**Kick-off: bench-top dental chewing simulator**

Dental research laboratories and makers of crowns and filling materials need to wear out specimens before patients do. Their technicians will run a four-station chewing simulator day and night beside a thermocycler. We plan 30 machines a year.

Needs and limits:

- Each station presses its specimen with 10 to 120 N, in steps of 10 N. The force must not change as the specimen wears, and each of the four wears differently.
- Vertical and sideways motion are both programmable, each over 50 mm at 1 to 90 mm/s. An everyday cycle is 3 mm of lift and 2 mm of slide, once a second, for 1.2 million cycles. Sideways drag can equal the pressing force.
- Specimens come potted in resin plugs 20 mm across and 18 mm high, and stand up to 10 mm above the plug. The contact point must be adjustable to anywhere within 2.5 mm of the middle.
- Specimens must be reachable without undoing the force setting, and nobody should have to hold anything up meanwhile.
- The thermocycler sends water of 5 to 55 °C at up to 2.5 l/min and takes it back at bench level. A complete water change over 10 mm crowns may take 20 s.
- Opening the guard must remove drive torque. Wherever fingers can still get in, closing gaps must leave 25 mm (ISO 13854).
- Bench space is 900 mm wide and 550 mm deep with the guard shut, hoses and cables aside. Nothing may rise above 950 mm at any force setting.
- Mass is at most 75 kg when set to 20 N a station.
- Supply is 230 V, 160 W at most.

We are a small instrument maker with machining, sheet-metal, welding and electronics benches. Outside suppliers cast, mould, forge, grind, print, coat and extrude for us.

The designer's answer:

**A force that ignores wear**

I start with the force, because it decides the layout. A spring of 10 N/mm set to 120 N loses 10 N for each millimetre of wear. A force-controlled drive at each station would hold the value, but needs four motors and four load cells. Dead weights on freely sliding rods need neither: the force follows the specimen down unchanged. One crossbar lowers all four rods, sets their tips down and drops about 2 mm further, so that only the weights press.

A bare rod with its fittings weighs 3.85 N. A brass tare disc and a 2 N trim disc bring it to 10 N, and every further disc adds 10 N. The 272 mm rod holds 50 N. For more, a 226 mm extension that itself weighs 2 N replaces the trim disc. Eleven 30.4 mm discs then end 25 mm below its tip.

The rods' guides see the worst load when drag equals 120 N. The tip lies 112 mm below the middle of the upper bush and the bushes are 32 mm apart, so the lower one takes 120 × 112 / 32 = 420 N. A common 12 × 21 × 30 bush is rated at 410 N, which is too little. I use 12 × 22 × 32 bushes with self-aligning load plates, rated at 1,020 N. The common size is drawn at the bar's ends, where its share of the drag has yet to be worked out.

Each tip is a 5 mm alumina ball. It sits 1.5 mm off the axis of its stem, and the stem 1.5 mm off the axis of the rod. Turning both puts the contact anywhere within 3 mm of the middle.

**Moving the bar and the table**

Something must also slide. The bar with its carriage weighs about 9 kg and carries up to 480 N of rods and weights, while the table with its chambers weighs about 6 kg. So the table slides and the bar only lifts.

A cam would fix the stroke, and the brief wants it programmable. A belt on a pulley with 100 mm of travel per turn would need 568 × 0.1 / 2π = 9 N m to hold the bar. A ball screw with 5 mm lead needs 568 × 0.005 / (2π × 0.9) = 0.50 N m. A 0.64 N m servo coupled directly to it gives 724 N continuously, and 90 mm/s is only 1,080 rpm. The slide needs 480 N against drag, so both axes share the motor size, screw size, coupling and housing. The lift's screw would run back under load, so its motor has a brake. Hands reach under these 568 N, so a mechanical catch must also hold the parked bar while the door or the hood over the rods is open; its release has to be worked out.

The lift's screw stands 170 mm behind the rods. That couple is 568 × 170 = 97 N m. Four rail blocks, 76 mm apart in height, share it at about 0.64 kN each, and standard size 15 blocks are rated at over 7 kN. Two 12 mm shafts steady the ends of the bar. They are a redundant guide, so their holders let them float, and they are clamped only after the lift has been run.

On the slide, the drag acts up to 90 mm above the screw, on a 10 mm crown. With blocks 50 mm apart, each takes 480 × 90 / 50 / 2 = 432 N, plus at most about 250 N of weight at the ends of travel. The stainless miniature rails' blocks are rated at 4.61 kN. Heat adds to their load: the rails are 280 mm apart, so a table 10 °C warmer than the base plate grows about 0.07 mm between them. The force from this must be worked out before release.

Each screw runs in two angular contact bearings at its driven end. The slide's far end floats, and the short lift screw hangs free. A plate at each nut is ground to the gap measured at assembly, so that the nut isn't pulled sideways. Polyurethane buffers stop the table: a pair gives 560 N/mm, so the peak force of 2,149 N squeezes it 3.8 mm, and the table has 6 mm.

The lift travels 75 mm, of which 50 mm are for work. The rest parks the tips at z = 293 mm. A chamber's clear wall, 58 mm high, then comes off over the water nozzle with 8 mm to spare, or over a 10 mm crown with 5 mm, once the standpipe is pushed down.

**Water around a loaded specimen**

The chamber must seal, but plastic shouldn't carry the chewing load. A bronze pedestal, pressed into the table, carries the stainless specimen cup metal on metal. The acetal base around it only holds water. Tightening the cup's M12 stud with 10 N m gives about 4 kN. Resisting 120 N of drag at a friction of 0.2 takes 600 N; the weights already press with 120 N, so the stud must add about 0.5 kN.

Little water means a quick change, so the cup is sunk in a shallow basin. Over a 10 mm crown a chamber holds about 80 ml, 0.32 l for four. I estimate 2.1 l/min for the drain, so emptying takes 9 s and filling at 2.5 l/min takes 8 s. Standpipes set the level. Their overflow passes 3.0 l/min by estimate, against 2.5 l/min coming in, and joins the drain past both valves, so a shut valve can't flood the table.

Twelve 8 mm hoses connect the chambers to one manifold. They drop through lined slots in the base plate and lie crosswise to the slide, which only swings them. No electric cable moves with an axis.

**Pieces for thirty machines**

At this volume no mould or casting pattern is worthwhile. The frame is 30 mm aluminium profile, sawn and tapped, which also keeps the mass down. Its slots hold the polycarbonate side guards and the nuts for most of what is bolted to it. The base plate, table, upright, housings and bar are milled from 6061-T6; the bar's bush seats are bored in one set-up, and so are the table's pedestal seats. Rods and guide shafts are cut from stock sold hardened, chromed and ground, so only their ends are worked. Weights, cups and chambers are turned. Sheet covers and the electrical cabinet are laser-cut and folded.

The base plate is the slide's datum. Risers, front screw support and drive bed each take one dowel in a round hole and one in a slot, so the distance between dowels can't jam them. Assembly runs from this plate upward: slide, frame, table, lift column, crossbar, bridge and door, then cabinet and water. The slide's bearing housing draws out rearward with the lift column in place. Every ball nut and bush has a grease nipple.

**Check against the brief**

- Force, 10 to 120 N in steps of 10 N: met by weight. The machine has one 10 N disc a station; 120 N on all four takes forty more, which come boxed with each machine and aren't drawn. Friction of the bushes and their seals under drag is to be tested at each station.
- Travel, speed and drag: met, with 50 mm of slide, 50 mm of working lift, 90 mm/s, and 724 N against 480 N of drag.
- One cycle a second: met on force. Moving 5 mm in 0.3 s asks 0.22 m/s², or 13 N on 58 kg, and 156 N is left over the hanging load for that, the rotor's inertia and friction. Two such moves and two slides of 0.2 s fill the second.
- 1.2 million cycles: to be tested. The rods travel only about 5 km in their bushes, but such short strokes don't carry balls and grease round. So the controller must run both drives over a long stroke at intervals, and the manual must ask the technician to lift the rods by hand; neither is in the model, and the test sets how often.
- Specimen and contact point: the contact is met, with 3 mm of adjustment. The cup is 18 mm deep, but its 20 mm bore leaves a 20 mm plug no play and must be opened.
- Access under load: open until the catch is in, as the brake alone holds the parked bar. Gas springs hold the door up, with about 4 N m against 2 N m. Over a 10 mm crown the wall passes the parked tip with 5 mm to spare when the height nuts are at their middle setting, but with only 1 mm, less tolerances still to be added up, when a nut is set 4 mm lower. A 62 mm wall would miss by 3 mm there, so it is 58 mm high. There are 73 mm between cup rim and parked tip, so the cup needs a short socket.
- Water change: about 17 s by estimate; to be tested, as are the flow and the seals at 5 and 55 °C. The four chambers share their level. There is no drip tray or level switch yet; a blocked return would spill over the drives, so both must be added.
- Torque off with the door open: provided by a coded switch and a safety relay; to be proved on the first machine.
- Finger gaps: missed. Parked, the smallest gap under the frame's top is 25.6 mm. But I leave the top open for the rods and for changing weights, and a hand can reach the bar's lower stops, the upper stop inside the bridge and the 2 mm gap under the weight seats. A clear hood must close the top, with a switch that also removes torque. It has to clear the 830 mm rods and keep the machine under 950 mm and 75 kg.
- Space: met without the hood, at 806 × 475 mm. With extensions fitted and the bar parked, the height is about 830 mm.
- Mass: about 64 kg by estimate, without the hood, the catch and the drip tray; to be weighed with them.
- Power: to be measured. Electronics, valves and brake take 44 W, and lifting 568 N at full speed takes 57 W at the motor shaft, before electrical losses.

**What comes next**

The hood, the catch, the drip tray and the level switch have to be drawn, and the cups' bores opened. The model that follows has none of these changes, and isn't released without them.

design.py (build123d, millimetres) builds the pieces and their assembly, and ends with product, the parts list, where each made piece names the folder of its shop programs. Its other words: bodies: what moves as one, the first standing still; joins: how the copies of a body hold; joints: a tree, each at 0 in the pose drawn; holds_by: the pair that keeps a setting, or hand, or load; stops: copies that meet at the end of a range; loops: pins that close a linkage; couples: gears, screws, belts and cables; followers: pushed along until they touch; cables: drawn only; order: each copy with the way it comes from, and how far; show: about six seconds of the product at work; comes_out: pulls right out; yearly: how many are made in a year; spec: the ratings, loads, sizes and flows of such a product; drives: what moves each axis; tools: tool points with their payload; unit: two parts of one bought reducer or screw; tolerances: datums, sizes and fits that matter, by piece. Part 1 of 5:

FILE: design.py
"""Four-station, two-axis dental chewing simulator with servo drives."""
import math
from functools import cache

from build123d import *


UP, DOWN, RIGHT, LEFT, REAR, FRONT = (0, 0, 1), (0, 0, -1), (1, 0, 0), (-1, 0, 0), (0, 1, 0), (0, -1, 0)
SIDES = (-1, 1)
ON = (Align.CENTER, Align.CENTER, Align.MIN)
UNDER = (Align.CENTER, Align.CENTER, Align.MAX)

# ---------------------------------------------------------------- standards
PITCH = {3: 0.5, 4: 0.7, 5: 0.8, 6: 1, 8: 1.25, 12: 1.75}  # ISO metric coarse
CLEAR = {3: 3.4, 4: 4.5, 5: 5.5, 6: 6.6, 8: 9}
HEAD_ROOM = {3: 6.5, 4: 8, 5: 10, 6: 11, 8: 15}
SINKS = {3: 3.5, 5: 5.5, 6: 6.5}  # counterbores that hide a cap screw's head
SINK = 2.24  # ISO 10642 head, in diameters
G18, G18_PITCH, G14, G14_PITCH = 9.73, 0.907, 13.16, 1.337  # ISO 228 G1/8 and G1/4
CORE = {**{m: round(m - p + 0.01, 1) for m, p in PITCH.items()}, G18: 8.8, G14: 11.8}  # tap drills
LEAD_IN = 0.5
EDGE_BREAK = 0.3  # by the chamfer mill; on sheet that is too large for the tumbler, by a brush at the bench
CAP_HEADS = {3: (5.5, 2.5), 4: (7, 3), 5: (8.5, 4), 6: (10, 5), 8: (13, 6)}  # ISO 4762: head, key
BUTTON_HEADS = {3: (5.7, 1.65, 2), 4: (7.6, 2.2, 2.5), 5: (9.5, 2.75, 3), 8: (14, 4.4, 5)}  # ISO 7380: head, height, key
NUTS, THIN_NUTS = {5: (8, 4.7), 8: (13, 6.8)}, {8: (13, 4)}  # ISO 4032 and 4035: spanner, height
LOCK_NUTS = {5: (8, 4.7, 6.2), 6: (10, 5.2, 7), 12: (18, 10.8, 14.4)}  # ISO 10511: spanner, height of the hexagon, over the nylon ring
CIRCLIPS = {8: (7.6, 0.8, 0.9), 10: (9.6, 1, 1.1)}  # DIN 471: groove, thickness, groove's width
CLINCH_HOLE, CLINCH_SHANK, CLINCH_D, CLINCH_H = 4.2, 0.9, 6.3, 1.5  # self-clinching nut M3; the standoff M3 takes the same hole
SOFT_SCREW_L, SOFT_TIP_D, SOFT_TIP_OUT, SOFT_TIP_IN = 4, 2, 1, 0.9  # set screw M4 with a nylon tip
WASHERS = {3: (7, 3.2, 0.5), 4: (9, 4.3, 0.8), 5: (10, 5.3, 1), 6: (12, 6.4, 1.6)}  # ISO 7089: outside, bore, thickness
KEEPER, LARGE_WASHERS = (12, 4.3, 1), {5: (15, 5.3, 1), 6: (18, 6.4, 1.6)}  # ISO 7093
NIPPLE_THREAD, NIPPLE_ROOM = 8, 16  # grease nipple M6: its tapped hole, and room for the gun's coupler
SLOT_NUT_W, SLOT_NUT_L, SLOT_NUT_T, SLOT_NUT_BEVEL, SLOT_NUT_NECK = 7.8, 16, 4.2, 1.8, 1.6

# ---------------------------------------------------------------- frame
PROFILE = 30  # slotted profile 30, slot 8
SLOT, LIP, SLOT_WIDE, SLOT_WALL, SLOT_DEEP, SLOT_FLOOR = 8.2, 2.2, 16.5, 5.4, 9, 9.3
PROFILE_R, CORNER_VOID, CORNER_VOID_AT = 2, 3.3, 11.6
WEB_VOID = [(12.8, 4.5), (9, 4.5), (4.5, 9)]  # a quarter of the hollow between two cells
FRAME_W, FRAME_D = 630, 230
SKID_Z, FRAME_Z, TOP_Z = 50, 110, 465
MID_Y, POST_X, INNER_X = FRAME_D / 2, (FRAME_W - PROFILE) / 2, FRAME_W / 2 - PROFILE
RAIL_YS = (PROFILE / 2, FRAME_D - PROFILE / 2)
LOW_SLOT, HIGH_SLOT, SILL_Z = FRAME_Z + PROFILE / 2, FRAME_Z + 1.5 * PROFILE, FRAME_Z + 2 * PROFILE
MID_SLOT, TOP_SLOT = 256, TOP_Z - PROFILE / 2
LONG_L, SIDE_L, POST_L = 2 * INNER_X, FRAME_D - 2 * PROFILE, TOP_Z - FRAME_Z
END_THREAD, KEY_HOLE = 22, 7  # frame screws sit in the posts' slots; the key passes through the post
SKID_X, SKID_Y, SKID_L = 255, -37, 350
FOOT_YS, FOOT_D, FOOT_H, FOOT_STUD = (10, 280), 44, 21, 40
SKID_WAYS, SKID_WAY_D = (262, 298), 16  # hoses and leads pass through the skids
CAP_T, CAP_PEG = 3, 8
CAP_PEG_D, CAP_FLUTE, CAP_RIBS = 6.9, 0.8, 8  # the pegs' crush ribs are 7.3 across as sold, and drawn as they sit in the core bore
ARM_X, ARM_L, ARM_SCREW_XS, ARM_WASHER_ROOM = 87, 295, (110, 270), 12.5
GUARD_T, GUARD_IN, GUARD_R = 8, 8.7, 15  # the side guards stand in the slots
REAR_GUARD_T, REAR_GUARD_XS, REAR_GUARD_ZS, REAR_GUARD_R = 5, (82, 313), (143, 288), 3
REAR_GUARD_SCREWS = [(110, HIGH_SLOT), (230, HIGH_SLOT), (POST_X, 274)]
ANGLE, ANGLE_T, ANGLE_W, ANGLE_HOLE, ANGLE_XS = 40, 4, 28, 30, (-180, -80, 80, 180)

# ---------------------------------------------------------------- stations
STATIONS = (-190, -90, 90, 190)
LIFT_RANGE, SLIDE_RANGE = (-6, 69), (-25, 25)  # the lift works over 50; the rest parks the tips so high that the chambers' walls come off
TABLE_L, TABLE_W, TABLE_T, TABLE_TOP = 496, 100, 12, 173
TABLE_Z = TABLE_TOP - TABLE_T
CHAMBER_D, CHAMBER_H, SPIGOT_H = 98, 37, 10
WALL_D, WALL_BORE, WALL_H = 90, 80, 58  # so low that it comes off over a 10 mm crown with the height nut at its lowest
WALL_SEAT, WALL_SEAT_L, WALL_LEAD, WALL_LEAD_L = 84, 11, 0.8, 2.2  # the bored land on which the O-ring seals, and its lead-in
GRIP_D, GRIP_W, GRIP_AT = 86, 4, 50  # a groove for the fingers that pull the wall off
SEAL_BORE, SEAL_CORD, SEAL_ROOT, SEAL_GROOVE, SEAL_AT = 79, 2.5, 79.6, 3.15, 42  # O-ring 79 x 2.5, squeezed 12 % and fitted with silicone grease
BASIN_D, BASIN_FLOOR = 74, 43  # the cup is sunk in a shallow basin, so that little water has to be changed
PORT_X, PORT_Y, PORT_ROOM, CHAMBER_SCREW_AT = 23, 20, 18, 19  # overflow, nozzle and drain lie in a row along the slide
PORT_THREAD, PORT_D, WELL_D, WELL_DEEP = 8, 8, 10, 29
STANDPIPE_BORE, STANDPIPE_L, STANDPIPE_SET, STANDPIPE_PLAY, STANDPIPE_LEAD = 6, 36, 2, 0.1, 1.5  # it slides in its well, and holds the water 3 to 20 over the cup's rim; drawn set for a disc
PIPE_SEAL_BORE, PIPE_SEAL_CORD, PIPE_SEAL_ROOT, PIPE_SEAL_GROOVE, PIPE_SEAL_AT = 7.5, 1.5, 7.6, 2, 4  # O-ring 7.5 x 1.5, squeezed 20 %: its friction keeps the standpipe's height
PORT_SIDE = (-1, -1, 1, 1)  # the ports face away from the drive bed
PEDESTAL_D, PEDESTAL_H, PEDESTAL_PLAY, PILOT_D, PILOT_H, PILOT_PRESS = 30, 25, 0.1, 20, 11, 0.05  # pressed into the table, it carries the cup metal on metal and centres the chamber
PEDESTAL_SEAL_BORE, PEDESTAL_SEAL_ROOT, PEDESTAL_SEAL_AT = 25, 26, 19  # O-ring 25 x 2.5, squeezed 20 %
CUP_D, CUP_H, CUP_BORE, CUP_DEEP, CUP_M, CUP_STUD, CUP_SCREW_AT, CUP_PUSH_HOLE = 28, 22, 20, 18, 12, 18, 13, 4.5
CUP_PILOT_D, CUP_PILOT_H, CUP_PLAY, CUP_AF, CUP_HEX_H = 16, 5, 0.04, 24, 4
SPECIMEN_D, SPECIMEN_H = 8, 1
NOZZLE_D, NOZZLE_H, NOZZLE_IN, NOZZLE_PRESS, NOZZLE_BORE, NOZZLE_DEEP, JET_D, JET_AT = 10, 11, 8, 0.08, 5, 16, 3.5, 6  # the jet skims the cup's rim and strikes the specimen
BAR_L, BAR_W, BAR_H, BAR_Z = 486, 60, 62, 288
BAR_TOP = BAR_Z + BAR_H
ROD_D, ROD_Z, ROD_L, ROD_HOLE = 12, 260, 272, 14
BUSH_D, BUSH_L = 21, 30  # linear ball bush LM12UU in the end blocks, seat H7
ROD_BUSH_D, ROD_BUSH_L = 22, 32  # ISO 10285 linear ball bush with self-aligning load plates, seat H7: a pair carries the drag on a rod's tip
ROD_BUSH_FLOOR, ROD_BUSH_PLAY = 2, 0.2  # the pair stands on the seat's floor, and the upper one ends in a recess of the adjuster base
ROD_BUSH_ZS = (ROD_BUSH_FLOOR, ROD_BUSH_FLOOR + ROD_BUSH_L)
ADJUSTER_D, ADJUSTER_T, ADJUSTER_H, ADJUSTER_M, ADJUSTER_BORE, ADJUSTER_SCREW_R = 38, 8, 23, 20, 13, 15
ADJUSTER_RECESS_D, ADJUSTER_RECESS = 23, ROD_BUSH_ZS[1] + ROD_BUSH_L + ROD_BUSH_PLAY - BAR_H  # it keeps the upper bush in without touching it
HEIGHT_NUT_D, HEIGHT_NUT_H, HEIGHT_LOCK_AT = 28, 15, 3.5  # the lock screw's nylon tip finds the thread from 4 lower to 5 higher
SEAT_Z, SEAT_T, SEAT_W, SEAT_BACK, SEAT_NOSE, SEAT_R = 377, 9, 28, 20, 31, 4
SEAT_SLIT, SEAT_SCREW_X = 1.5, -13
PIN_L, PIN_AT, PIN_HOLE, PIN_HOLE_DEEP = 70, 25, 5.2, 46
WEIGHT_D, WEIGHT_BORE, WEIGHT_H, TARE_H, TRIM_H = 72, 12.5, 30.4, 12.6, 6.1  # 10 N of brass; tare and trim weight (2 N) make the bare rod's 3.85 N up to 10 N
EXTENSION_L, EXTENSION_TOMMY_AT = 226, 216  # from 60 N on this rod of 2 N takes the trim weight's place, and holds the stack up to 120 N
HOLDER_D, HOLDER_H, HOLDER_NOSE, HOLDER_TAPER, HOLDER_STUD, HOLDER_SCREW_AT = 18, 25, 14, 6, 10, 9
STEM_D, STEM_L, STEM_IN, STEM_HEAD, BALL_D = 8, 21.5, 13, 11, 5
ECCENTRIC = 1.5  # of the stem in its holder and of the ball in its stem: turning rod and stem puts the tip anywhere within 3 of the cup's middle
TOMMY_D, HOLDER_TOMMY_AT = 3.5, 19  # cross holes by which round pieces are tightened
STEM_Z = ROD_Z - HOLDER_H + STEM_IN - STEM_L

# ---------------------------------------------------------------- drives, all
LEAD, SCREW_D, JOURNAL_D, JOURNAL_L, JOURNAL_THREAD, DRIVE_END_D, DRIVE_END_L = 5, 16, 12, 40, 18, 10, 12  # ball screw 16 x 5
NUT_D, NUT_L, FLANGE_D, FLANGE_T, FLANGE_FLATS, NUT_PCD = 28, 40, 48, 10, 40, 38  # DIN 69051 flanged nut
NUT_PORT, NUT_PORT_DEEP = (0, -FLANGE_FLATS / 2, -FLANGE_T / 2), 7  # the nut's own grease port M6, in a flat of its flange
FITTING_T, FITTING_STOCK = 2, 2.5  # a fitting plate at each nut is ground to the gap measured at assembly, which brings the nut within 0.02 of its screw's axis
NUT_HOLES = [(NUT_PCD / 2 * math.cos(math.radians(a)), NUT_PCD / 2 * math.sin(math.radians(a))) for a in (0, 45, 135, 180, 225, 315)]
FIXED_D, FIXED_W, FLOATING_BORE, FLOATING_D, FLOATING_W = 28, 8, 10, 22, 6  # bearings 7001 and 6900, seats H7
FIXED_RING, FLOATING_RING, RING_GAP, FLOATING_L = 17.1, 13.8, 0.1, 11
MOTOR_SQ, MOTOR_SPIGOT, MOTOR_PCD, MOTOR_FLANGE, SHAFT_D, SHAFT_L = 60, 50, 70, 7, 14, 30  # 60 mm servo flange
MOTOR_HOLES = [(sx * MOTOR_PCD / 8 ** 0.5, sy * MOTOR_PCD / 8 ** 0.5) for sx in SIDES for sy in SIDES]
LIFT_MOTOR_L, SLIDE_MOTOR_L, MOTOR_PLUG_X, MOTOR_PLUG_Y, MOTOR_PLUG_H = 108, 78, 14, 37, 24
MOTOR_PLUG_END, LIFT_PLUGS, SLIDE_PLUGS = 4, (-MOTOR_PLUG_X, 0, MOTOR_PLUG_X), (-MOTOR_PLUG_X, MOTOR_PLUG_X)  # encoder, brake, power
MOTOR_RATED, MOTOR_PEAK, SCREW_EFFICIENCY, TOP_SPEED = 0.64, 1.9, 0.9, 90
HOUSING_L, HOUSING_FOOT, HOUSING_ROOM, HOUSING_NECK, HOUSING_NECK_L = 86, 40, 36, 24, 4
HOUSING_SCREWS, HOUSING_DOWELS = [(s * 16, z) for s in SIDES for z in (20, 66)], [(s * 16, 43) for s in SIDES]
COVER_D, COVER_T, COVER_SPIGOT, COVER_BORE, COVER_SCREW_R = 52, 6, 2, 22, 20
COVER_GAP = 0.3  # the flange stays clear of the housing, so that the spigot clamps the bearings whatever their widths
COVER_HOLES = [(COVER_SCREW_R * x, COVER_SCREW_R * y) for x, y in ((1, 0), (0, 1), (-1, 0), (0, -1))]
SPACER_D, SPACER_L = 17, 7
BEARING_TOP = COVER_SPIGOT + 2 * FIXED_W
COUPLING_D, COUPLING_L, COUPLING_HUB, COUPLING_AT, COUPLING_KEY_HOLE, COUPLING_SCREW_AT = 30, 35, 11, 43, 7, 10
DOWEL_D, DOWEL_L, DOWEL_SEAT, DOWEL_SLIP = 5, 16, 4.97, 5.02  # pressed into one piece, sliding in the other
DOWEL_POSITION = 0.02  # the lift's two short pairs have round holes only: each is reamed in one set-up, to a zone of this diameter
DOWEL_SLOT, DOWEL_SLOT_DEEP = (8, DOWEL_D + 0.04), DOWEL_L / 2 + 1  # risers, support and bed each take one of the base plate's dowels in a hole and the other in a slot
# profile rails: width, height, waist, hole pitch, screw, counterbore, its depth; blocks: height, gap, width, length, steel length, holes along, across, deep
RAIL_15 = dict(w=15, h=15, waist=11, pitch=60, m=4, head=7.5, sink=5.3, top=28, gap=4.3, wide=34, long=61.4, steel=39.4, along=26, across=26, deep=5)
RAIL_MINI = dict(w=15, h=10, waist=12.6, pitch=40, m=3, head=6, sink=4.5, top=16, gap=4, wide=32, long=42.1, steel=26.7, along=20, across=25, deep=4)
RAIL_SEAT_W, RAIL_HOLES = 15.1, (-1.5, -0.5, 0.5, 1.5)

# ---------------------------------------------------------------- slide axis, all
BASE_L, BASE_W, BASE_T = 566, 168, 15
BASE_TOP, COLUMN_SINK = FRAME_Z + BASE_T, 5
BASE_POCKET, BASE_POCKET_Y, BASE_POCKET_DEEP, WEEP_D, WEEP_Y = (84, 122), 4, 10, 5, -20  # the nut runs in a closed pocket
HOSE_SLOT, BASE_SCREW_Y, DRIVER_HOLE = (20, 112), 45, 10
LINER_SIZE, LINER_R, LINER_SLOT, LINER_EDGE, LINER_SCREW_Y = (32, 144, 5), 6, (16, 108), 2, 65  # a liner with round edges under each slot keeps the hoses off the metal
SLIDE_Z, SLIDE_THREAD, SLIDE_NUT_Y = 140, 200, MID_Y + NUT_L / 2
SLIDE_RAIL_X, SLIDE_RAIL_L, SLIDE_BLOCK_Y = 140, 160, 25
SLIDE_RAIL_Z = TABLE_Z - RAIL_MINI["top"]
RISER_W, RISER_L, RISER_LIP, RISER_SCREW_Y, RISER_DOWEL_Y = 28, 164, 2, 40, 72
NUT_BLOCK_W, NUT_BLOCK_H, NUT_BLOCK_SCREWS = 80, 2 * (TABLE_Z - FITTING_T - SLIDE_Z), [(sx * 31, sy * 10) for sx in SIDES for sy in SIDES]
BUFFER_D, BUFFER_L, BUFFER_X = 15, 20, 32  # a pair takes the drive's peak force within 5; the table has 6 beyond its range
SUPPORT_W, SUPPORT_T, SUPPORT_H, SUPPORT_SCREW_X, SUPPORT_DOWEL_X = 90, 15, 33, 21, 33
SUPPORT_Y = NUT_L / 2 + SLIDE_RANGE[1] + BUFFER_L + SUPPORT_T / 2
SCREW_WAY = 20
BED_W, BED_YS, BED_T, BED_CHANNEL_Y, BED_HEAD_ROOM = 120, (120, 322), 20, 235, 12  # dowelled under the base plate, the bed carries the slide's fixed bearings
BED_PLAY = 0.3  # the housing seats on the channel's floor and finds its place across it on the screw; it is tightened with the table run to the rear
BED_SCREWS, BED_DOWELS = [(s * 51, y) for s in SIDES for y in (128, 190)], [(s * 51, 143) for s in SIDES]
BED_Z, BED_SEAT = FRAME_Z - BED_T, SLIDE_Z - HOUSING_FOOT
RISER_DOWELS = [(s * SLIDE_RAIL_X, MID_Y + t * RISER_DOWEL_Y) for s in SIDES for t in SIDES]
SUPPORT_DOWELS = [(s * SUPPORT_DOWEL_X, MID_Y - SUPPORT_Y) for s in SIDES]
SENSOR_M, SENSOR_L, SLIDE_HOME, SENSOR_NOTCH = 8, 50, (52, 45), 14  # inductive switch M8 x 1; its lead leaves by a notch in the bed's side
SLIDE_SENSOR = (SLIDE_HOME[0], MID_Y + SLIDE_HOME[1], TABLE_Z - 1)
SLIDE_BLOCK_HOLES = [(s * SLIDE_RAIL_X + a * RAIL_MINI["across"] / 2, b * SLIDE_BLOCK_Y + c * RAIL_MINI["along"] / 2) for s in SIDES for b in SIDES for a in SIDES for c in SIDES]
PORT_XS = [x + side * PORT_X for x, side in zip(STATIONS, PORT_SIDE)]
CHAMBER_SCREWS = [(x - side * CHAMBER_SCREW_AT, s * CHAMBER_SCREW_AT) for x, side in zip(STATIONS, PORT_SIDE) for s in SIDES]

# ---------------------------------------------------------------- lift axis
UPRIGHT_W, UPRIGHT_T, UPRIGHT_Z, UPRIGHT_SCREW_X, UPRIGHT_SINK = 160, 15, FRAME_Z, 66, 3  # it stands on the drive bed
UPRIGHT_BACK = FRAME_D + UPRIGHT_T
WINDOW_W, WINDOW_ZS, POCKET_R = 54, (181, 307), 6.5
NOTCH_W, NOTCH_TOP = 56, 169  # the upright straddles the slide's bearing cover
PARKING = [(-UPRIGHT_W / 2, 8.5, 335 + 18 * k) for k in range(len(STATIONS))]  # the rods' extensions are kept in the upright's left edge
LIFT_RAIL_X, LIFT_RAIL_Z, LIFT_RAIL_L, LIFT_RAIL_SEAT, LIFT_BLOCK_ZS = 52, 303, 220, 1, (233, 309)
LIFT_Y, LIFT_HOUSING_Z, LIFT_THREAD = UPRIGHT_BACK + HOUSING_FOOT, 310, 140
CARRIAGE_W, CARRIAGE_T, CARRIAGE_ZS = 140, 12, (186, 340)  # parked, plate, blocks and arm stay a finger's 25 (ISO 13854) clear of the top rail
CARRIAGE_KEY_HOLE = 12  # with the lift parked, a key reaches the housing's lower screws through these
CARRIAGE_BACK = FRAME_D + LIFT_RAIL_SEAT - RAIL_15["top"]
CARRIAGE_Y = CARRIAGE_BACK - CARRIAGE_T
LIFT_BLOCK_HOLES = [(s * LIFT_RAIL_X + a * RAIL_15["across"] / 2, z + b * RAIL_15["along"] / 2) for s in SIDES for z in LIFT_BLOCK_ZS for a in SIDES for b in SIDES]
NUT_ARM_W, NUT_ARM_Z, NUT_ARM_TAIL, NUT_ARM_SCREWS = 50, 192, 27, [(s * 14, z) for s in SIDES for z in (10, 30)]
GUN_WAY_W, GUN_WAY_H, GUN_WAY_END = 18, 4, 18  # a grease gun reaches the lift nut's nipple from the front, under plate and arm
TONGUE_W, TONGUE_T, TONGUE_Y, TONGUE_SCREWS = 60, 20, -20, [(s * 18, y) for s in SIDES for y in (-10, 18)]
REACH_SCREWS, REACH_DOWELS = [(s * 18, z) for s in SIDES for z in (12, 42)], [(s * 18, 27) for s in SIDES]
GUIDE_X, COLUMN_TOP, GUIDE_L = 268, MID_SLOT - PROFILE / 2, 203
END_L, END_W, END_SCREW_Y, END_GRIP, KEEPER_AT = 40, 52, 18, 12, 15
END_DROP = 12  # the end blocks lie lower than the bar: parked, they stay a finger's 25 clear of the side rails and the upper holders
END_Z = BAR_Z - END_DROP
NIPPLE_ZS = (BAR_H - 1.5 * BUSH_L, BAR_H - 0.5 * BUSH_L)  # a nipple feeds each bush's grease hole
ROD_NIPPLE_ZS = [z + ROD_BUSH_L / 2 for z in ROD_BUSH_ZS]
# the rails guide the lift; the end shafts find their places in the holders' slots (x) and the side rails' (y), and are clamped last
GUIDE_HOLDER_L, GUIDE_HOLDER_ZS, GUIDE_IN, GUIDE_SLOT, GUIDE_FLOAT = 29, (-PROFILE / 2, 9), 14, ROD_D + 0.04, 1
GUIDE_FLOOR = GUIDE_HOLDER_ZS[1] - GUIDE_IN
HOOD_W, HOOD_BACK, HOOD_Z, HOOD_TOP = 80, 332, 292, 506
HOOD_FLANGE, HOOD_FLANGE_TOP, HOOD_RELIEF, HOOD_SCREW_X, HOOD_SCREW_ZS = 58, 460, 1, 51, (320, 440)
HOOD_LID_FRONT, HOOD_LID_BACK, HOOD_LID_SCREWS = 40, 20, [(s * 22, 494) for s in SIDES]
SCREW_GUARD_W, SCREW_GUARD_BACK, SCREW_GUARD_ZS, SCREW_GUARD_FLANGE = 65, 317, (173, 290), 50
SCREW_GUARD_HOLES = [(s * 43, z) for s in SIDES for z in (188, 275)]
LIFT_HOME, FRAME_EARTH = (64, 187), (69, 240)  # in the upright, as x, z; the home switch senses the carriage's lower edge, and stays clear of the rail block when the lower pads are squeezed
LIFT_SENSOR = (LIFT_HOME[0], CARRIAGE_BACK + 1, LIFT_HOME[1])
SHEET, BEND_R = 1.5, 1.5
SPLASH_X, SPLASH_Z, SPLASH_H, SPLASH_SCREW_X, SPLASH_SCREW_Z = 66, 362, 145, 73, 45

# ---------------------------------------------------------------- bridge with the lift's stops
BRIDGE_W, BRIDGE_EAVE, BRIDGE_TOP, BRIDGE_RIDGE, CHEEK_T = 50, 476, 530, 38, 5
BRIDGE_IN, BRIDGE_ROOF = BRIDGE_W - 2 * CHEEK_T, BRIDGE_TOP - SHEET
CHEEK_SLOT_W, CHEEK_SLOT_ZS = 8.5, (470, 512)
BRIDGE_FOOT_IN, BRIDGE_FOOT_H, BRIDGE_FOOT_SCREW_YS, BRIDGE_FOOT_SINK = 4, 12, (9, 25), 4
STOP_PLATE_W, STOP_PLATE_T, STOP_SCREW_Y, CAP_SCREW_X, PAD_D, PAD_T = 36, 12, 11, 14, 24, 5
STOP_ROD_M, STOP_ROD_L = 8, 105
STOP_DISC_T = 10  # the disc meets the pad under the bridge's roof; the lower pads lie under the end blocks
UPPER_STOP = BRIDGE_ROOF - STOP_PLATE_T - PAD_T
STOP_DISC_Z = UPPER_STOP - STOP_DISC_T - LIFT_RANGE[1]
STOP_PLATE_Z = UPPER_STOP + PAD_T
CHEEK_HOLES = [(s * (MID_Y - y), TOP_Z + BRIDGE_FOOT_H / 2) for s in SIDES for y in BRIDGE_FOOT_SCREW_YS] + [(s * STOP_SCREW_Y, STOP_PLATE_Z + STOP_PLATE_T / 2) for s in SIDES]

# ---------------------------------------------------------------- door
DOOR_W, DOOR_T, DOOR_ZS, DOOR_R, DOOR_OPEN = 620, 5, (153, 430), 5, 120
HINGE_XS, HINGE_Y, HINGE_Z, HINGE_W, HINGE_LEAF, HINGE_KNUCKLE, HINGE_SINK = (-212, 0, 212), -11, TOP_Z - PROFILE, 24, 25, 11, 3
HINGE_HOLE, HINGE_PIN, HINGE_LUG = TOP_SLOT - HINGE_Z, 4, 10
HANDLE_PITCH, HANDLE_Z, HANDLE_H, HANDLE_D, HANDLE_SINK = 112, 189, 32, 18, 8
STRUT_X, STRUT_TOP_Z, STRUT_D, STRUT_BODY, STRUT_ROD, STRUT_EYE, STRUT_EYE_T, STRUT_NECK, STRUT_ROD_L = 272, 388, 15, 130, 6, 14, 6, 16, 125
LUG_T, LUG_W, LUG_FOOT, LUG_RISE, LUG_PIVOT, LUG_SCREWS = 3, 20, 50, 28, 19, (24, 40)
PIVOT_D, PIVOT_COLLAR, PIVOT_GROOVE, PIVOT_L = 8, 2, 8.4, 10.8
LUG_X = STRUT_X + STRUT_EYE_T / 2 + 0.2 + PIVOT_COLLAR + LUG_T
STRUT_TOP, STRUT_FOOT = (LUG_PIVOT, STRUT_TOP_Z), (RAIL_YS[0], SILL_Z + LUG_PIVOT)
STRUTS, STRUT_WAY = ("left strut", "right strut"), tuple(Vector(0, STRUT_FOOT[0] - STRUT_TOP[0], STRUT_FOOT[1] - STRUT_TOP[1]).normalized())
STRUT_RANGE = [round(length - math.dist(STRUT_TOP, STRUT_FOOT)) for length in (165, 265)]  # pushed in and extended, from its length with the door shut
SWITCH_X, SWITCH_Z, SWITCH_SIZE, SWITCH_SCREW_XS, SWITCH_GRIP = 292, 131, (46, 38, 20), (276, POST_X), 13
MAGNET_X, MAGNET_Z, MAGNET_SIZE, MAGNET_SCREW = 295, 164, (28, 20, 15), 5  # its screws' heads lie in the post's slot
MAGNET_HOLES = [(POST_X - MAGNET_X, s * MAGNET_SCREW, 0) for s in SIDES]

# ---------------------------------------------------------------- stop button
STOP_BOX, STOP_BOX_BASE, STOP_BOX_H, STOP_COLLAR, STOP_HEAD_D, STOP_RISE, STOP_PUSH = 54, 24, 45, 12, 28, 24, 4
SKID_FACE, SKID_MID = SKID_X + PROFILE / 2, SKID_Z + PROFILE
STOP_X, STOP_Y, STOP_Z = -SKID_FACE - STOP_BOX / 2, 7, 79
STOP_HOLES = [(s * 16, s * 16) for s in SIDES]
STOP_BRACKET_T, STOP_BRACKET_H, STOP_BRACKET_LEG, STOP_BRACKET_SCREW, STOP_GLAND_WAY = 4, 48, 50, 30, 23  # angle 50 x 50 x 4

# ---------------------------------------------------------------- water
# one manifold under the drive bed has three galleries, from the top: drain, fill and overflow; their ports are staggered
MANIFOLD_L, MANIFOLD_W, MANIFOLD_H, MANIFOLD_Y = BED_W, 34, 48, 288
MANIFOLD_Z, MANIFOLD_SCREWS = BED_Z - MANIFOLD_H / 2, [(s * 45, 11) for s in SIDES]
GALLERY_Y, GALLERY_PITCH, MANIFOLD_PORTS, PORT_STAGGER = -1, 14, (-50, -30, 30, 50), 10
GALLERIES = [(1, G14, 115), (-1, G18, 105), (1, G14, 95)]  # the end at which it opens, its thread and its length
DRAIN_ROW, FILL_ROW, OVERFLOW_ROW = ROWS = range(len(GALLERIES))
SOLENOID_SIZE, SOLENOID_COIL, SOLENOID_BORE = (50, 28, 26), (32, 32, 40), 10
DRAIN_T, DRAIN_YS, DRAIN_ZS, DRAIN_Y, DRAIN_GALLERY_Z, DRAIN_SCREW_YS = 28, (-32, 22), (70, 106), -18, 83, (-2, 13)
VALVE_L, VALVE_MALE, VALVE_AF, VALVE_H, VALVE_WING, VALVE_BORE, VALVE_BALL = 42, 9, 20, 27, 11, 8, 12  # mini ball valve G1/4
DRAIN_X, VALVE_Z = SKID_FACE + DRAIN_T / 2, DRAIN_ZS[0] - VALVE_L / 2 + VALVE_MALE
COIL_SIZE, UNIT_KNOB, BOWL_D, BOWL_H = (24, 32, 32), (18, 18, 6), 24, 66  # the knob: across, long, over the ports
UNIT_X, UNIT_Y, UNIT_Z, UNIT_SIZE, UNIT_PORT, UNIT_SCREW = POST_X + GUARD_T / 2, 138, 383, (26, 36, 34), 15, 11
CONDUIT_D, CONDUIT_Y, CLIP_T, CLIP_W, CLIP_TAB = 20, 104, 3, 16, 20
CONDUIT_X = FRAME_W / 2 + CLIP_T + CONDUIT_D / 2
COUPLER_AT, COUPLER_WAY, COUPLER_D, COUPLER_L = (402, 206, 17), (-0.6, 0.8, 0), 34, 62
CONTROL_PLUG_AT, CONTROL_PLUG_WAY, CONTROL_PLUG_D, CONTROL_PLUG_L = (412, 285, 11), (-0.8, -0.6, 0), 22, 34
MAINS_PLUG_AT, MAINS_PLUG_D, MAINS_PLUG_L = (452, 470, 18), 36, 46
TUBE_IN, BEND = 14, 3.1  # leads and hoses bend to BEND diameters
# each chamber's hose drops to HOSE_DROP, an outer one runs back to a point that rides with the table, and each then lies crosswise up to a corner (y, z) before its port; by rows
HOSE_DROP, HOSE_BACK_X, HOSE_LEVEL = 86, 150, 232
INNER_CORNERS, OUTER_CORNERS, HOSE_BACKS = [(175, 80), (160, 79), (145, 78)], [(215, 80), (203, 70), (193, 62)], [(205, 83), (188, 77), (171, 73)]
# push-in fittings: thread, its length, tube, across flats, height over the seat
FITTING_CHAMBER, FITTING_DRAIN = (G18, 6, 8, 14, 21), (G14, 7, 12, 20, 26)
# push-in elbow and tee: thread, its length, tube, across flats, height of the tube's axis, reach
ELBOW_G18, TEE_G14 = (G18, 6, 8, 14, 14, 23), (G14, 7, 12, 19, 17, 29)

# ---------------------------------------------------------------- cabinet
CABINET_X, CABINET_Y, CABINET_Z, CABINET_W, CABINET_H, CABINET_D = 250, FRAME_D + PROFILE, 332, 290, 440, 140
CABINET_LEFT, CABINET_RIGHT, CABINET_FLOOR = CABINET_X - CABINET_W / 2, CABINET_X + CABINET_W / 2, CABINET_Z - CABINET_H / 2
CABINET_RETURN, LID_RIM, LID_PLAY = 14, 22, 2.5  # the side walls are folded in at the rear, and the lid's rim laps over them
LID_STANDOFF, GASKET_T, GASKET_W = 5, 5, 15  # the lid is screwed down on six standoffs, which leave its foam gasket squeezed 30 %
LID_GAP = LID_STANDOFF - SHEET
CABINET_WALL = CABINET_D - SHEET - LID_GAP
LID_SCREWS = [(s * 136.5, k * 195) for s in SIDES for k in (-1, 0, 1)]  # from the cabinet's middle
VENT, VENT_PITCH, VENT_COUNT, VENT_Z = (4, 50), 10, 18, 165
CABINET_SCREWS = [(CABINET_X + s * 120, z) for s in SIDES for z in (LOW_SLOT, TOP_SLOT)]
KEYHOLE_D, KEYHOLE_DROP = 11.5, 10  # the cabinet is hung over its upper screws
PLATE_W, PLATE_H, PLATE_T, PLATE_GAP = 260, 420, 4, 8
STUD_M, STUD_L, PLATE_STUDS = 5, 20, [(CABINET_X + s * 120, z) for s in SIDES for z in (211, 420)]  # self-clinching studs carry the mounting plate
PLATE_Y = CABINET_Y + SHEET + PLATE_GAP + PLATE_T
GLAND_M, GLAND_HOLE, GLAND_H, GLAND_THREAD, GLAND_AF, GLAND_BORE, GLAND_SOCKET, GLAND_NUT = 16, 16.2, 23, 8, 19, 8, 12, (22, 5)  # cable gland M16 x 1.5
LEFT_GLANDS = [(y, z + rise) for z in (150, 185, 220, 255, 290) for y, rise in ((322, 0), (360, 15))] + [(360, 340)]  # two staggered rows
RIGHT_GLANDS = [(297, 340), (312, 168)]
ISOLATOR_Y, ISOLATOR_Z, ISOLATOR_W, ISOLATOR_H, ISOLATOR_BASE, ISOLATOR_LID = 308, 494, 76, 104, 27, 31
ISOLATOR_SCREW, ISOLATOR_GLAND, ISOLATOR_KNOB, ISOLATOR_PLATE = 40, 18, 32, (56, 64, 3)
ISOLATOR_GLANDS = [(CABINET_RIGHT + ISOLATOR_BASE / 2, ISOLATOR_Y + s * ISOLATOR_GLAND, ISOLATOR_Z - ISOLATOR_H / 2) for s in SIDES]
FAN_Y, FAN_Z, FAN_SQ, FAN_T, FAN_PITCH, FAN_BORE, FAN_EAR = 332, 495, 60, 25, 50, 57, 4
FAN_HOLES = [(a * FAN_PITCH / 2, b * FAN_PITCH / 2) for a in SIDES for b in SIDES]
FAN_SLOTS = [(-16, 34), (-8, 50), (0, 54), (8, 50), (16, 34)]  # place and length
EARTH_AT, LID_EARTH = (215, 356), (330, 240)  # studs in the cabinet's floor (x, y) and in its lid (x, z)
EARTH_LUG_L, EARTH_BARREL_R = 16, 2.5
# on the mounting plate, as x, z of the middle
SUPPLY_48, SUPPLY_48_SIZE, SUPPLY_48_HOLES = (250, 509), (220, 62, 31), [(a * 75, b * 20) for a in SIDES for b in SIDES]
SUPPLY_24, SUPPLY_24_SIZE, SUPPLY_24_HOLES = (308, 400), (99, 82, 30), [(a * 37, b * 31) for a in SIDES for b in SIDES]
SERVO_DRIVES, SERVO_DRIVE_SIZE, SERVO_DRIVE_HOLES = [(162, 400), (207, 400)], (34, 108, 76), [(0, s * 60) for s in SIDES]
SERVO_SOCKETS = {"supply": (0, 42), "bus": (0, 21), "safety": (0, 0), "encoder": (0, -21), "motor": (0, -42)}
SUPPLY_STEP, SUPPLY_STRIP, SOCKET_H, EAR_T = 17, 17, 8, 2
COMPUTER_SOCKETS = {"supply": (-30, 24), "bus": (30, 24)}
COMPUTER, COMPUTER_SIZE, COMPUTER_HOLES, COMPUTER_WINDOW = (300, 156), (96, 84, 60), [(a * 54, b * 18) for a in SIDES for b in SIDES], (84, 40)
DIN_RAIL, DIN_L, DIN_W, DIN_H, DIN_HOLES = (258, 266), 240, 35, 7.5, [(s * 95, 0) for s in SIDES]  # EN 60715 TH35
DIN_WEB, DIN_T, DIN_BARB = 27, 1, 0.6
DIN_UNITS = {"Circuit breaker": (357, 36, 66), "Mains filter": (327, 22.5, 56), "Mains terminals": (291, 48, 56),
             "Terminal block": (244, 32, 40), "Safety relay": (215, 22.5, 74), "Motion controller": (171, 62, 60)}  # x, width, depth
DIN_UNIT_H, DIN_NOSE, DIN_SHOULDER = 82, 45, 16
DIN_TIERS = [(9, 16), (23, 23)]  # wires enter the top and bottom faces, which have 27 free: so far under the shoulder, and straight for so long
BOARD, BOARD_SIZE, BOARD_T, STANDOFF_H = (185, 163), (104, 70), 1.6, 10
BOARD_HOLES = [(a * 47, b * 30) for a in SIDES for b in SIDES]
BOARD_PLUGS = {"supply": (-34, 28), "controller": (-2, 28), "fan": (28, 28), "lift home": (-33, -28), "slide home": (-14, -28), "brake": (4, -28), "valve": (20, -28), "drain": (36, -28)}
FLOOR_GLAND = (BOARD[0] - BOARD_PLUGS["drain"][0], 340, CABINET_FLOOR)  # for the drain solenoid's lead


# ================================================================ features
def at(point, z=UP, x=None):
    """A place at a point, with its z axis along z."""
    return Location(Plane(origin=point, z_dir=z, x_dir=x))


def step(point, way, length):
    """The point that lies so far along a direction."""
    return tuple(p + w * length for p, w in zip(point, way))


def block(xs, ys, zs, mode=Mode.ADD):
    """A box between two values on each axis."""
    with Locations((min(xs), min(ys), min(zs))):
        Box(*(abs(b - a) for a, b in (xs, ys, zs)), align=Align.MIN, mode=mode)


def holes(points, facing, *steps):
    """Holes of one or more steps (diameter, depth) in a face."""
    with Locations(*[at(p, facing) for p in points]):
        for d, depth in steps:
            Cylinder(d / 2, depth, align=UNDER, mode=Mode.SUBTRACT)


def tapped(points, facing, m, depth):
    """Blind threads, drilled three pitches deeper."""
    holes(points, facing, (m, depth), (CORE[m], depth + 3 * PITCH[m]))


def counterbored(points, facing, m, sink, through):
    holes(points, facing, (CLEAR[m], through), (HEAD_ROOM[m], sink))


def countersunk(points, facing, m, through):
    holes(points, facing, (CLEAR[m], through))
    with Locations(*[at(p, facing) for p in points]):
        Cone(0, SINK * m / 2, SINK * m / 2, align=UNDER, mode=Mode.SUBTRACT)


def seats(points, facing, d, depth):
    """H7 bores with a lead-in."""
    holes(points, facing, (d, depth))
    with Locations(*[at(p, facing) for p in points]):
        Cone(d / 2, d / 2 + LEAD_IN, LEAD_IN, align=UNDER, mode=Mode.SUBTRACT)


def dowel_slot(face):
    """The plane lies in the face, at the dowel, with its x axis on the line of the pair: the slot sets the angle and leaves their distance free."""
    with BuildSketch(face, mode=Mode.PRIVATE) as slot:
        SlotOverall(*DOWEL_SLOT)
    extrude(slot.sketch, amount=-DOWEL_SLOT_DEEP, mode=Mode.SUBTRACT)


def grease_ways(points, facing, depth):
    """A nipple's thread, and the hole that leads on to a bearing."""
    holes(points, facing, (6, NIPPLE_THREAD), (CORE[6], depth))


def turned(*outline, mode=Mode.ADD):
    """A half section of (radius, z) points, revolved about z."""
    with BuildSketch(Plane.XZ, mode=Mode.PRIVATE) as section:
        Polygon(*outline, align=None)
    revolve(section.sketch, Axis.Z, mode=mode)


def hexagon(across, z, height, mode=Mode.ADD):
    """A hexagon of a spanner size, standing on z."""
    with BuildSketch(Plane.XY.offset(z), mode=Mode.PRIVATE) as section:
        RegularPolygon(across / 2, 6, major_radius=False)
    extrude(section.sketch, amount=height, dir=UP, mode=mode)


def ring(d, bore, height, edge=LEAD_IN):
    """The half section of a ring with broken edges."""
    r, b = d / 2, bore / 2
    return [(b + edge, 0), (r - edge, 0), (r, edge), (r, height - edge), (r - edge, height), (b + edge, height), (b, height - edge), (b, edge)]


def brushed(edges, size):
    """Breaks a sheet's cut edges; size 0 leaves them as they come off the laser."""
    if size:
        chamfer(edges, size)


def sheet_section(middle, thickness, radius=BEND_R):
    """The section of a bent sheet, from the corners of its middle line and the inner bend radius."""
    with BuildSketch(mode=Mode.PRIVATE) as section:
        with BuildLine():
            FilletPolyline(*middle, radius=radius + thickness / 2)
        trace(line_width=thickness)
    return section.sketch


# ================================================================ frame
@cache
def profile_section(cells):
    """Slotted profile 30 x 30 or 30 x 60; the core bores take M8."""
    half, centres = PROFILE / 2, cores(cells)
    flank = [(SLOT / 2, 0), (SLOT / 2, -LIP), (SLOT_WIDE / 2, -LIP), (SLOT_WIDE / 2, -SLOT_WALL), (SLOT_FLOOR / 2, -SLOT_DEEP)]
    mouths = [Location((0, s * half * cells), 90 - 90 * s) for s in SIDES] + [Location((s * half, y), -90 * s) for s in SIDES for y in centres]
    with BuildSketch() as section:
        RectangleRounded(PROFILE, PROFILE * cells, PROFILE_R)
        with Locations(*mouths):
            Polygon(*[(-x, y) for x, y in flank], *flank[::-1], align=None, mode=Mode.SUBTRACT)
        with Locations(*[(0, y) for y in centres]):
            Circle(CORE[8] / 2, mode=Mode.SUBTRACT)
        with GridLocations(2 * CORNER_VOID_AT, 2 * (CORNER_VOID_AT + centres[-1]), 2, 2):
            Circle(CORNER_VOID / 2, mode=Mode.SUBTRACT)
        if cells == 2:
            upper = WEB_VOID + [(-x, y) for x, y in WEB_VOID[::-1]]
            Polygon(*upper, *[(-x, -y) for x, y in upper], align=None, mode=Mode.SUBTRACT)
    return section.sketch


def cores(cells):
    return [PROFILE * (k - (cells - 1) / 2) for k in range(cells)]


def tapped_profile(cells, length):
    """A length of profile with its core bores tapped M8 at both ends."""
    with BuildPart() as rail:
        extrude(profile_section(cells), amount=length)
        holes([(0, y, 0) for y in cores(cells)], DOWN, (8, END_THREAD))
        holes([(0, y, length) for y in cores(cells)], UP, (8, END_THREAD))
    return rail.part


POST_KEYS_X = [(PROFILE / 2, 0, z - FRAME_Z) for z in (LOW_SLOT, HIGH_SLOT, TOP_SLOT)]
POST_KEYS_Y = [(0, PROFILE / 2, z - FRAME_Z) for z in (LOW_SLOT, HIGH_SLOT, MID_SLOT, TOP_SLOT)]


def make_post():
    with BuildPart() as post:
        extrude(profile_section(1), amount=POST_L)
        holes(POST_KEYS_X, RIGHT, (KEY_HOLE, PROFILE))
        holes(POST_KEYS_Y, REAR, (KEY_HOLE, PROFILE))
    return post.part


def make_front_sill():
    return tapped_profile(2, LONG_L)


def make_rear_sill():
    with BuildPart() as sill:
        add(tapped_profile(2, LONG_L))
        holes([(PROFILE / 2, SLIDE_Z - FRAME_Z - PROFILE, LONG_L / 2)], RIGHT, (SCREW_WAY, PROFILE))  # the slide's screw passes here
    return sill.part


def make_side_sill():
    return tapped_profile(2, SIDE_L)


def make_top_rail():
    return tapped_profile(1, LONG_L)


def make_side_rail():
    return tapped_profile(1, SIDE_L)


def make_guide_column():
    with BuildPart() as column:
        extrude(profile_section(1), amount=COLUMN_TOP - BASE_TOP)
        holes([(0, 0, 0)], DOWN, (8, END_THREAD))
    return column.part


SKID_FEET = [(0, -PROFILE, y - SKID_Y) for y in FOOT_YS]
SKID_HOLES = [(PROFILE / 2, 0, y - SKID_Y) for y in SKID_WAYS]


def make_skid():
    with BuildPart() as skid:
        extrude(profile_section(2), amount=SKID_L)
        holes(SKID_FEET, FRONT, (CLEAR[8], PROFILE))  # room for the feet's studs
        holes(SKID_HOLES, RIGHT, (SKID_WAY_D, PROFILE))
    return skid.part


def make_cabinet_arm():
    with BuildPart() as arm:
        extrude(profile_section(1), amount=ARM_L)
        holes([(PROFILE / 2, 0, x - ARM_X) for x in ARM_SCREW_XS], RIGHT, (CLEAR[6], PROFILE), (ARM_WASHER_ROOM, SLOT_DEEP))
    return arm.part


def make_base_bracket():
    with BuildPart() as bracket:
        block((-ANGLE_W / 2, ANGLE_W / 2), (0, ANGLE), (0, ANGLE_T))
        block((-ANGLE_W / 2, ANGLE_W / 2), (0, ANGLE_T), (0, ANGLE))
        holes([(0, ANGLE_HOLE, ANGLE_T)], UP, (CLEAR[6], ANGLE_T))
        holes([(0, ANGLE_T, ANGLE_HOLE)], REAR, (CLEAR[6], ANGLE_T))
    return bracket.part


LOWER_GAP, UPPER_GAP = (SILL_Z, MID_SLOT - PROFILE / 2), (MID_SLOT + PROFILE / 2, TOP_Z - PROFILE)


def guard(gap):
    with BuildPart() as pane:
        with BuildSketch():
            RectangleRounded(SIDE_L + 2 * GUARD_IN, gap[1] - gap[0] + 2 * GUARD_IN, GUARD_R)
        extrude(amount=GUARD_T)
    return pane.part


def make_lower_guard():
    return guard(LOWER_GAP)


def make_left_guard():
    return guard(UPPER_GAP)


def make_right_guard():
    with BuildPart() as pane:
        add(guard(UPPER_GAP))
        holes([(UNIT_Y - MID_Y, UNIT_Z + s * UNIT_SCREW - sum(UPPER_GAP) / 2, GUARD_T) for s in SIDES], UP, (CLEAR[4], GUARD_T))
    return pane.part

def make_rear_guard():
    """Drawn flat: x and y are the machine's x and z."""
    (left, right), (low, high) = REAR_GUARD_XS, REAR_GUARD_ZS
    with BuildPart() as pane:
        with BuildSketch():
            with Locations(((left + right) / 2, (low + high) / 2)):
                RectangleRounded(right - left, high - low, REAR_GUARD_R)
        extrude(amount=REAR_GUARD_T)
        holes([(x, z, REAR_GUARD_T) for x, z in REAR_GUARD_SCREWS], UP, (CLEAR[5], REAR_GUARD_T))
    return pane.part


# ================================================================ drives
def make_drive_housing():
    half = MOTOR_SQ / 2
    with BuildPart() as housing:
        block((-half, half), (-HOUSING_FOOT, half), (0, HOUSING_L))
        seats([(0, 0, 0)], DOWN, FIXED_D, BEARING_TOP)
        seats([(0, 0, HOUSING_L)], UP, MOTOR_SPIGOT, 4)
        holes([(0, 0, HOUSING_L)], UP, (HOUSING_NECK, HOUSING_L), (HOUSING_ROOM, HOUSING_L - BEARING_TOP - HOUSING_NECK_L))
        tapped([(x, y, HOUSING_L) for x, y in MOTOR_HOLES], UP, 5, 12)
        tapped([(x, y, 0) for x, y in COVER_HOLES], DOWN, 4, 8)
        tapped([(x, -HOUSING_FOOT, z) for x, z in HOUSING_SCREWS], FRONT, 6, 13)
        holes([(x, -HOUSING_FOOT, z) for x, z in HOUSING_DOWELS], FRONT, (DOWEL_SEAT, DOWEL_L / 2 + 2))
        hubs = (COUPLING_AT + COUPLING_HUB / 2, COUPLING_AT + COUPLING_L - COUPLING_HUB / 2)
        for s in SIDES:  # from either side a key reaches the coupling's clamp screws, a finger doesn't
            holes([(s * half, s * COUPLING_SCREW_AT, z) for z in hubs], (s, 0, 0), (COUPLING_KEY_HOLE, half))
    return housing.part


# half sections start at the bore or the axis and run round by the lower end
COVER_SECTION = [(COVER_BORE / 2, -COVER_T), (COVER_D / 2 - LEAD_IN, -COVER_T), (COVER_D / 2, LEAD_IN - COVER_T), (COVER_D / 2, -COVER_GAP),
                 (FIXED_D / 2 - 0.02, -COVER_GAP), (FIXED_D / 2 - 0.02, COVER_SPIGOT - LEAD_IN), (FIXED_D / 2 - 0.02 - LEAD_IN, COVER_SPIGOT), (COVER_BORE / 2, COVER_SPIGOT)]


def make_bearing_cover():
    with BuildPart() as cover:
        turned(*COVER_SECTION)
        countersunk([(x, y, -COVER_T) for x, y in COVER_HOLES], DOWN, 4, COVER_T)
    return cover.part


SPACER_SECTION = ring(SPACER_D, JOURNAL_D + 0.1, SPACER_L, 0.3)


def make_bearing_spacer():
    with BuildPart() as spacer:
        turned(*SPACER_SECTION)
    return spacer.part


# ================================================================ slide axis
def make_base_plate():
    """The datum of the slide: risers, floating bearing and drive bed are dowelled to it."""
    on_top = lambda places: [(x, y - MID_Y, BASE_T) for x, y in places]
    with BuildPart() as plate:
        with BuildSketch():
            Rectangle(BASE_L, BASE_W)
            with Locations(*[(x, 0) for x in PORT_XS]):
                SlotOverall(HOSE_SLOT[1], HOSE_SLOT[0], rotation=90, mode=Mode.SUBTRACT)
        extrude(amount=BASE_T)
        with BuildSketch(Plane.XY.offset(BASE_T)):
            with Locations((0, BASE_POCKET_Y)):
                RectangleRounded(*BASE_POCKET, POCKET_R)
        extrude(amount=-BASE_POCKET_DEEP, mode=Mode.SUBTRACT)
        holes([(0, WEEP_Y, BASE_T)], UP, (WEEP_D, BASE_T))
        screws = [(s * x, t * y, BASE_T) for s in SIDES for t in SIDES for x, y in ((SKID_X, BASE_SCREW_Y), (SLIDE_RAIL_X, RISER_SCREW_Y), (SUPPORT_SCREW_X, SUPPORT_Y))]
        holes(screws, UP, (CLEAR[6], BASE_T))
        holes([(x, s * (SIDE_L / 2 - ANGLE_HOLE), BASE_T) for x in ANGLE_XS for s in SIDES] + on_top(BED_SCREWS), UP, (6, BASE_T))
        holes(on_top(RISER_DOWELS + SUPPORT_DOWELS + BED_DOWELS), UP, (DOWEL_SEAT, BASE_T))
        holes([(x, y, BASE_T) for x, y in CHAMBER_SCREWS], UP, (DRIVER_HOLE, BASE_T))
        tapped([(x, s * LINER_SCREW_Y, 0) for x in PORT_XS for s in SIDES], DOWN, 4, 9)
        holes([(*SLIDE_HOME, BASE_T)], UP, (SENSOR_M, BASE_T))
        counterbored([(s * GUIDE_X, 0, 0) for s in SIDES], DOWN, 8, COLUMN_SINK, BASE_T)
    return plate.part


def make_slot_liner():
    with BuildPart() as liner:
        with BuildSketch():
            RectangleRounded(*LINER_SIZE[:2], LINER_R)
            SlotOverall(LINER_SLOT[1], LINER_SLOT[0], rotation=90, mode=Mode.SUBTRACT)
        extrude(amount=LINER_SIZE[2])
        fillet([edge for face in liner.faces().filter_by(Plane.XY) for edge in face.inner_wires()[0].edges()], LINER_EDGE)
        holes([(0, s * LINER_SCREW_Y, 0) for s in SIDES], DOWN, (CLEAR[4], LINER_SIZE[2]))
    return liner.part


BED_HOUSING_SCREWS = [(x, UPRIGHT_BACK + z) for x, z in HOUSING_SCREWS]
BED_SLOT, RISER_SLOT, SUPPORT_SLOT = Plane((*BED_DOWELS[0], BED_T), RIGHT, UP), Plane((0, RISER_DOWEL_Y, 0), REAR, DOWN), Plane((SUPPORT_DOWEL_X, 0, 0), RIGHT, DOWN)


def make_drive_bed():
    """Origin under the frame's front edge. The slide's housing lies in the channel, and draws out to the rear with its bearings."""
    on_top = lambda places: [(x, y, BED_T) for x, y in places]
    with BuildPart() as bed:
        block((-BED_W / 2, BED_W / 2), BED_YS, (0, BED_T))
        with BuildSketch(Plane.XY.offset(BED_T)):
            with Locations((0, BED_YS[1])):
                RectangleRounded(MOTOR_SQ + BED_PLAY, 2 * (BED_YS[1] - BED_CHANNEL_Y), POCKET_R)
        extrude(amount=BED_SEAT - FRAME_Z, mode=Mode.SUBTRACT)
        holes(on_top(BED_DOWELS[1:]), UP, (DOWEL_SLIP, BED_T))
        dowel_slot(BED_SLOT)
        counterbored([(x, y, 0) for x, y in BED_SCREWS], DOWN, 6, SINKS[6], BED_T)
        holes(on_top(BED_HOUSING_SCREWS), UP, (CLEAR[6], BED_T))
        holes(on_top([(s * SUPPORT_SCREW_X, MID_Y + SUPPORT_Y) for s in SIDES]), UP, (BED_HEAD_ROOM, BED_T))
        tapped([(x, MANIFOLD_Y + y, 0) for x, y in MANIFOLD_SCREWS], DOWN, 5, 14)
        with BuildSketch():
            with Locations((BED_W / 2, SLIDE_SENSOR[1])):
                SlotCenterToCenter(BED_W - 2 * SLIDE_SENSOR[0], SENSOR_NOTCH)
        extrude(amount=BED_T, mode=Mode.SUBTRACT)
    return bed.part


def make_rail_riser():
    seat = SLIDE_RAIL_Z - BASE_TOP
    with BuildPart() as riser:
        Box(RISER_W, RISER_L, seat + RISER_LIP, align=ON)
        with Locations((0, 0, seat)):
            Box(RAIL_SEAT_W, RISER_L, RISER_LIP, align=ON, mode=Mode.SUBTRACT)
        tapped([(0, k * RAIL_MINI["pitch"], seat) for k in RAIL_HOLES], UP, 3, 8)
        tapped([(0, s * RISER_SCREW_Y, 0) for s in SIDES], DOWN, 6, 12)
        holes([(0, -RISER_DOWEL_Y, seat)], UP, (DOWEL_SLIP, seat))
        dowel_slot(RISER_SLOT)
    return riser.part


def make_screw_support():
    axis = SLIDE_Z - BASE_TOP
    with BuildPart() as support:
        Box(SUPPORT_W, SUPPORT_T, SUPPORT_H, align=ON)
        seats([(0, SUPPORT_T / 2, axis)], REAR, FLOATING_D, SUPPORT_T)
        holes([(s * BUFFER_X, SUPPORT_T / 2, axis) for s in SIDES], REAR, (4, SUPPORT_T))
        tapped([(s * SUPPORT_SCREW_X, 0, 0) for s in SIDES], DOWN, 6, 12)
        holes([(-SUPPORT_DOWEL_X, 0, 0)], DOWN, (DOWEL_SLIP, DOWEL_L / 2 + 2))
        dowel_slot(SUPPORT_SLOT)
    return support.part


def make_nut_block():
    with BuildPart() as housing:
        Box(NUT_BLOCK_W, NUT_L, NUT_BLOCK_H)
        seats([(0, NUT_L / 2, 0)], REAR, NUT_D, NUT_L)
        tapped([(x, NUT_L / 2, z) for x, z in NUT_HOLES], REAR, 5, 12)
        tapped([(x, y, NUT_BLOCK_H / 2) for x, y in NUT_BLOCK_SCREWS], UP, 5, 12)
    return housing.part


def fitting_plate(width, height, screws_at, m, thickness):
    with BuildPart() as plate:
        with BuildSketch():
            RectangleRounded(width, height, 2)
            with Locations(*screws_at):
                Circle(CLEAR[m] / 2, mode=Mode.SUBTRACT)
        extrude(amount=thickness)
    return plate.part


def make_slide_fitting_plate(thickness=FITTING_T):
    """Between nut block and table."""
    return fitting_plate(NUT_BLOCK_W, NUT_L, NUT_BLOCK_SCREWS, 5, thickness)


def make_table():
    with BuildPart() as table:
        with BuildSketch():
            RectangleRounded(TABLE_L, TABLE_W, POCKET_R)
            with Locations(*[(x, 0) for x in PORT_XS]):
                SlotCenterToCenter(2 * PORT_Y, PORT_ROOM, rotation=90, mode=Mode.SUBTRACT)
        extrude(amount=TABLE_T)
        seats([(x, 0, TABLE_T) for x in STATIONS], UP, PILOT_D, TABLE_T)
        holes([(0, (NUT_L + FLANGE_T) / 2, TABLE_T)], UP, (NIPPLE_ROOM, TABLE_T))
        holes([(x, y, TABLE_T) for x, y in CHAMBER_SCREWS], UP, (CLEAR[5], TABLE_T))
        counterbored([(x, y, TABLE_T) for x, y in SLIDE_BLOCK_HOLES], UP, 3, SINKS[3], TABLE_T)
        counterbored([(x, y, TABLE_T) for x, y in NUT_BLOCK_SCREWS], UP, 5, SINKS[5], TABLE_T)
    return table.part


CHAMBER_TOP, SPIGOT_R = CHAMBER_H + SPIGOT_H, WALL_SEAT / 2 - 0.15
CHAMBER_SECTION = [(PEDESTAL_D / 2 + WALL_LEAD, 0), (CHAMBER_D / 2 - 1, 0), (CHAMBER_D / 2, 1), (CHAMBER_D / 2, CHAMBER_H - 1), (CHAMBER_D / 2 - 1, CHAMBER_H), (SPIGOT_R, CHAMBER_H),
                   (SPIGOT_R, CHAMBER_TOP - 1.5), (SPIGOT_R - 0.8, CHAMBER_TOP), (BASIN_D / 2, CHAMBER_TOP), (BASIN_D / 2, BASIN_FLOOR), (PEDESTAL_D / 2, BASIN_FLOOR), (PEDESTAL_D / 2, WALL_LEAD_L)]


def seal_groove(root, middle, width):
    """The groove of an O-ring, round the outside."""
    low, high = middle - width / 2, middle + width / 2
    turned((root / 2, low), (root, low), (root, high), (root / 2, high), mode=Mode.SUBTRACT)
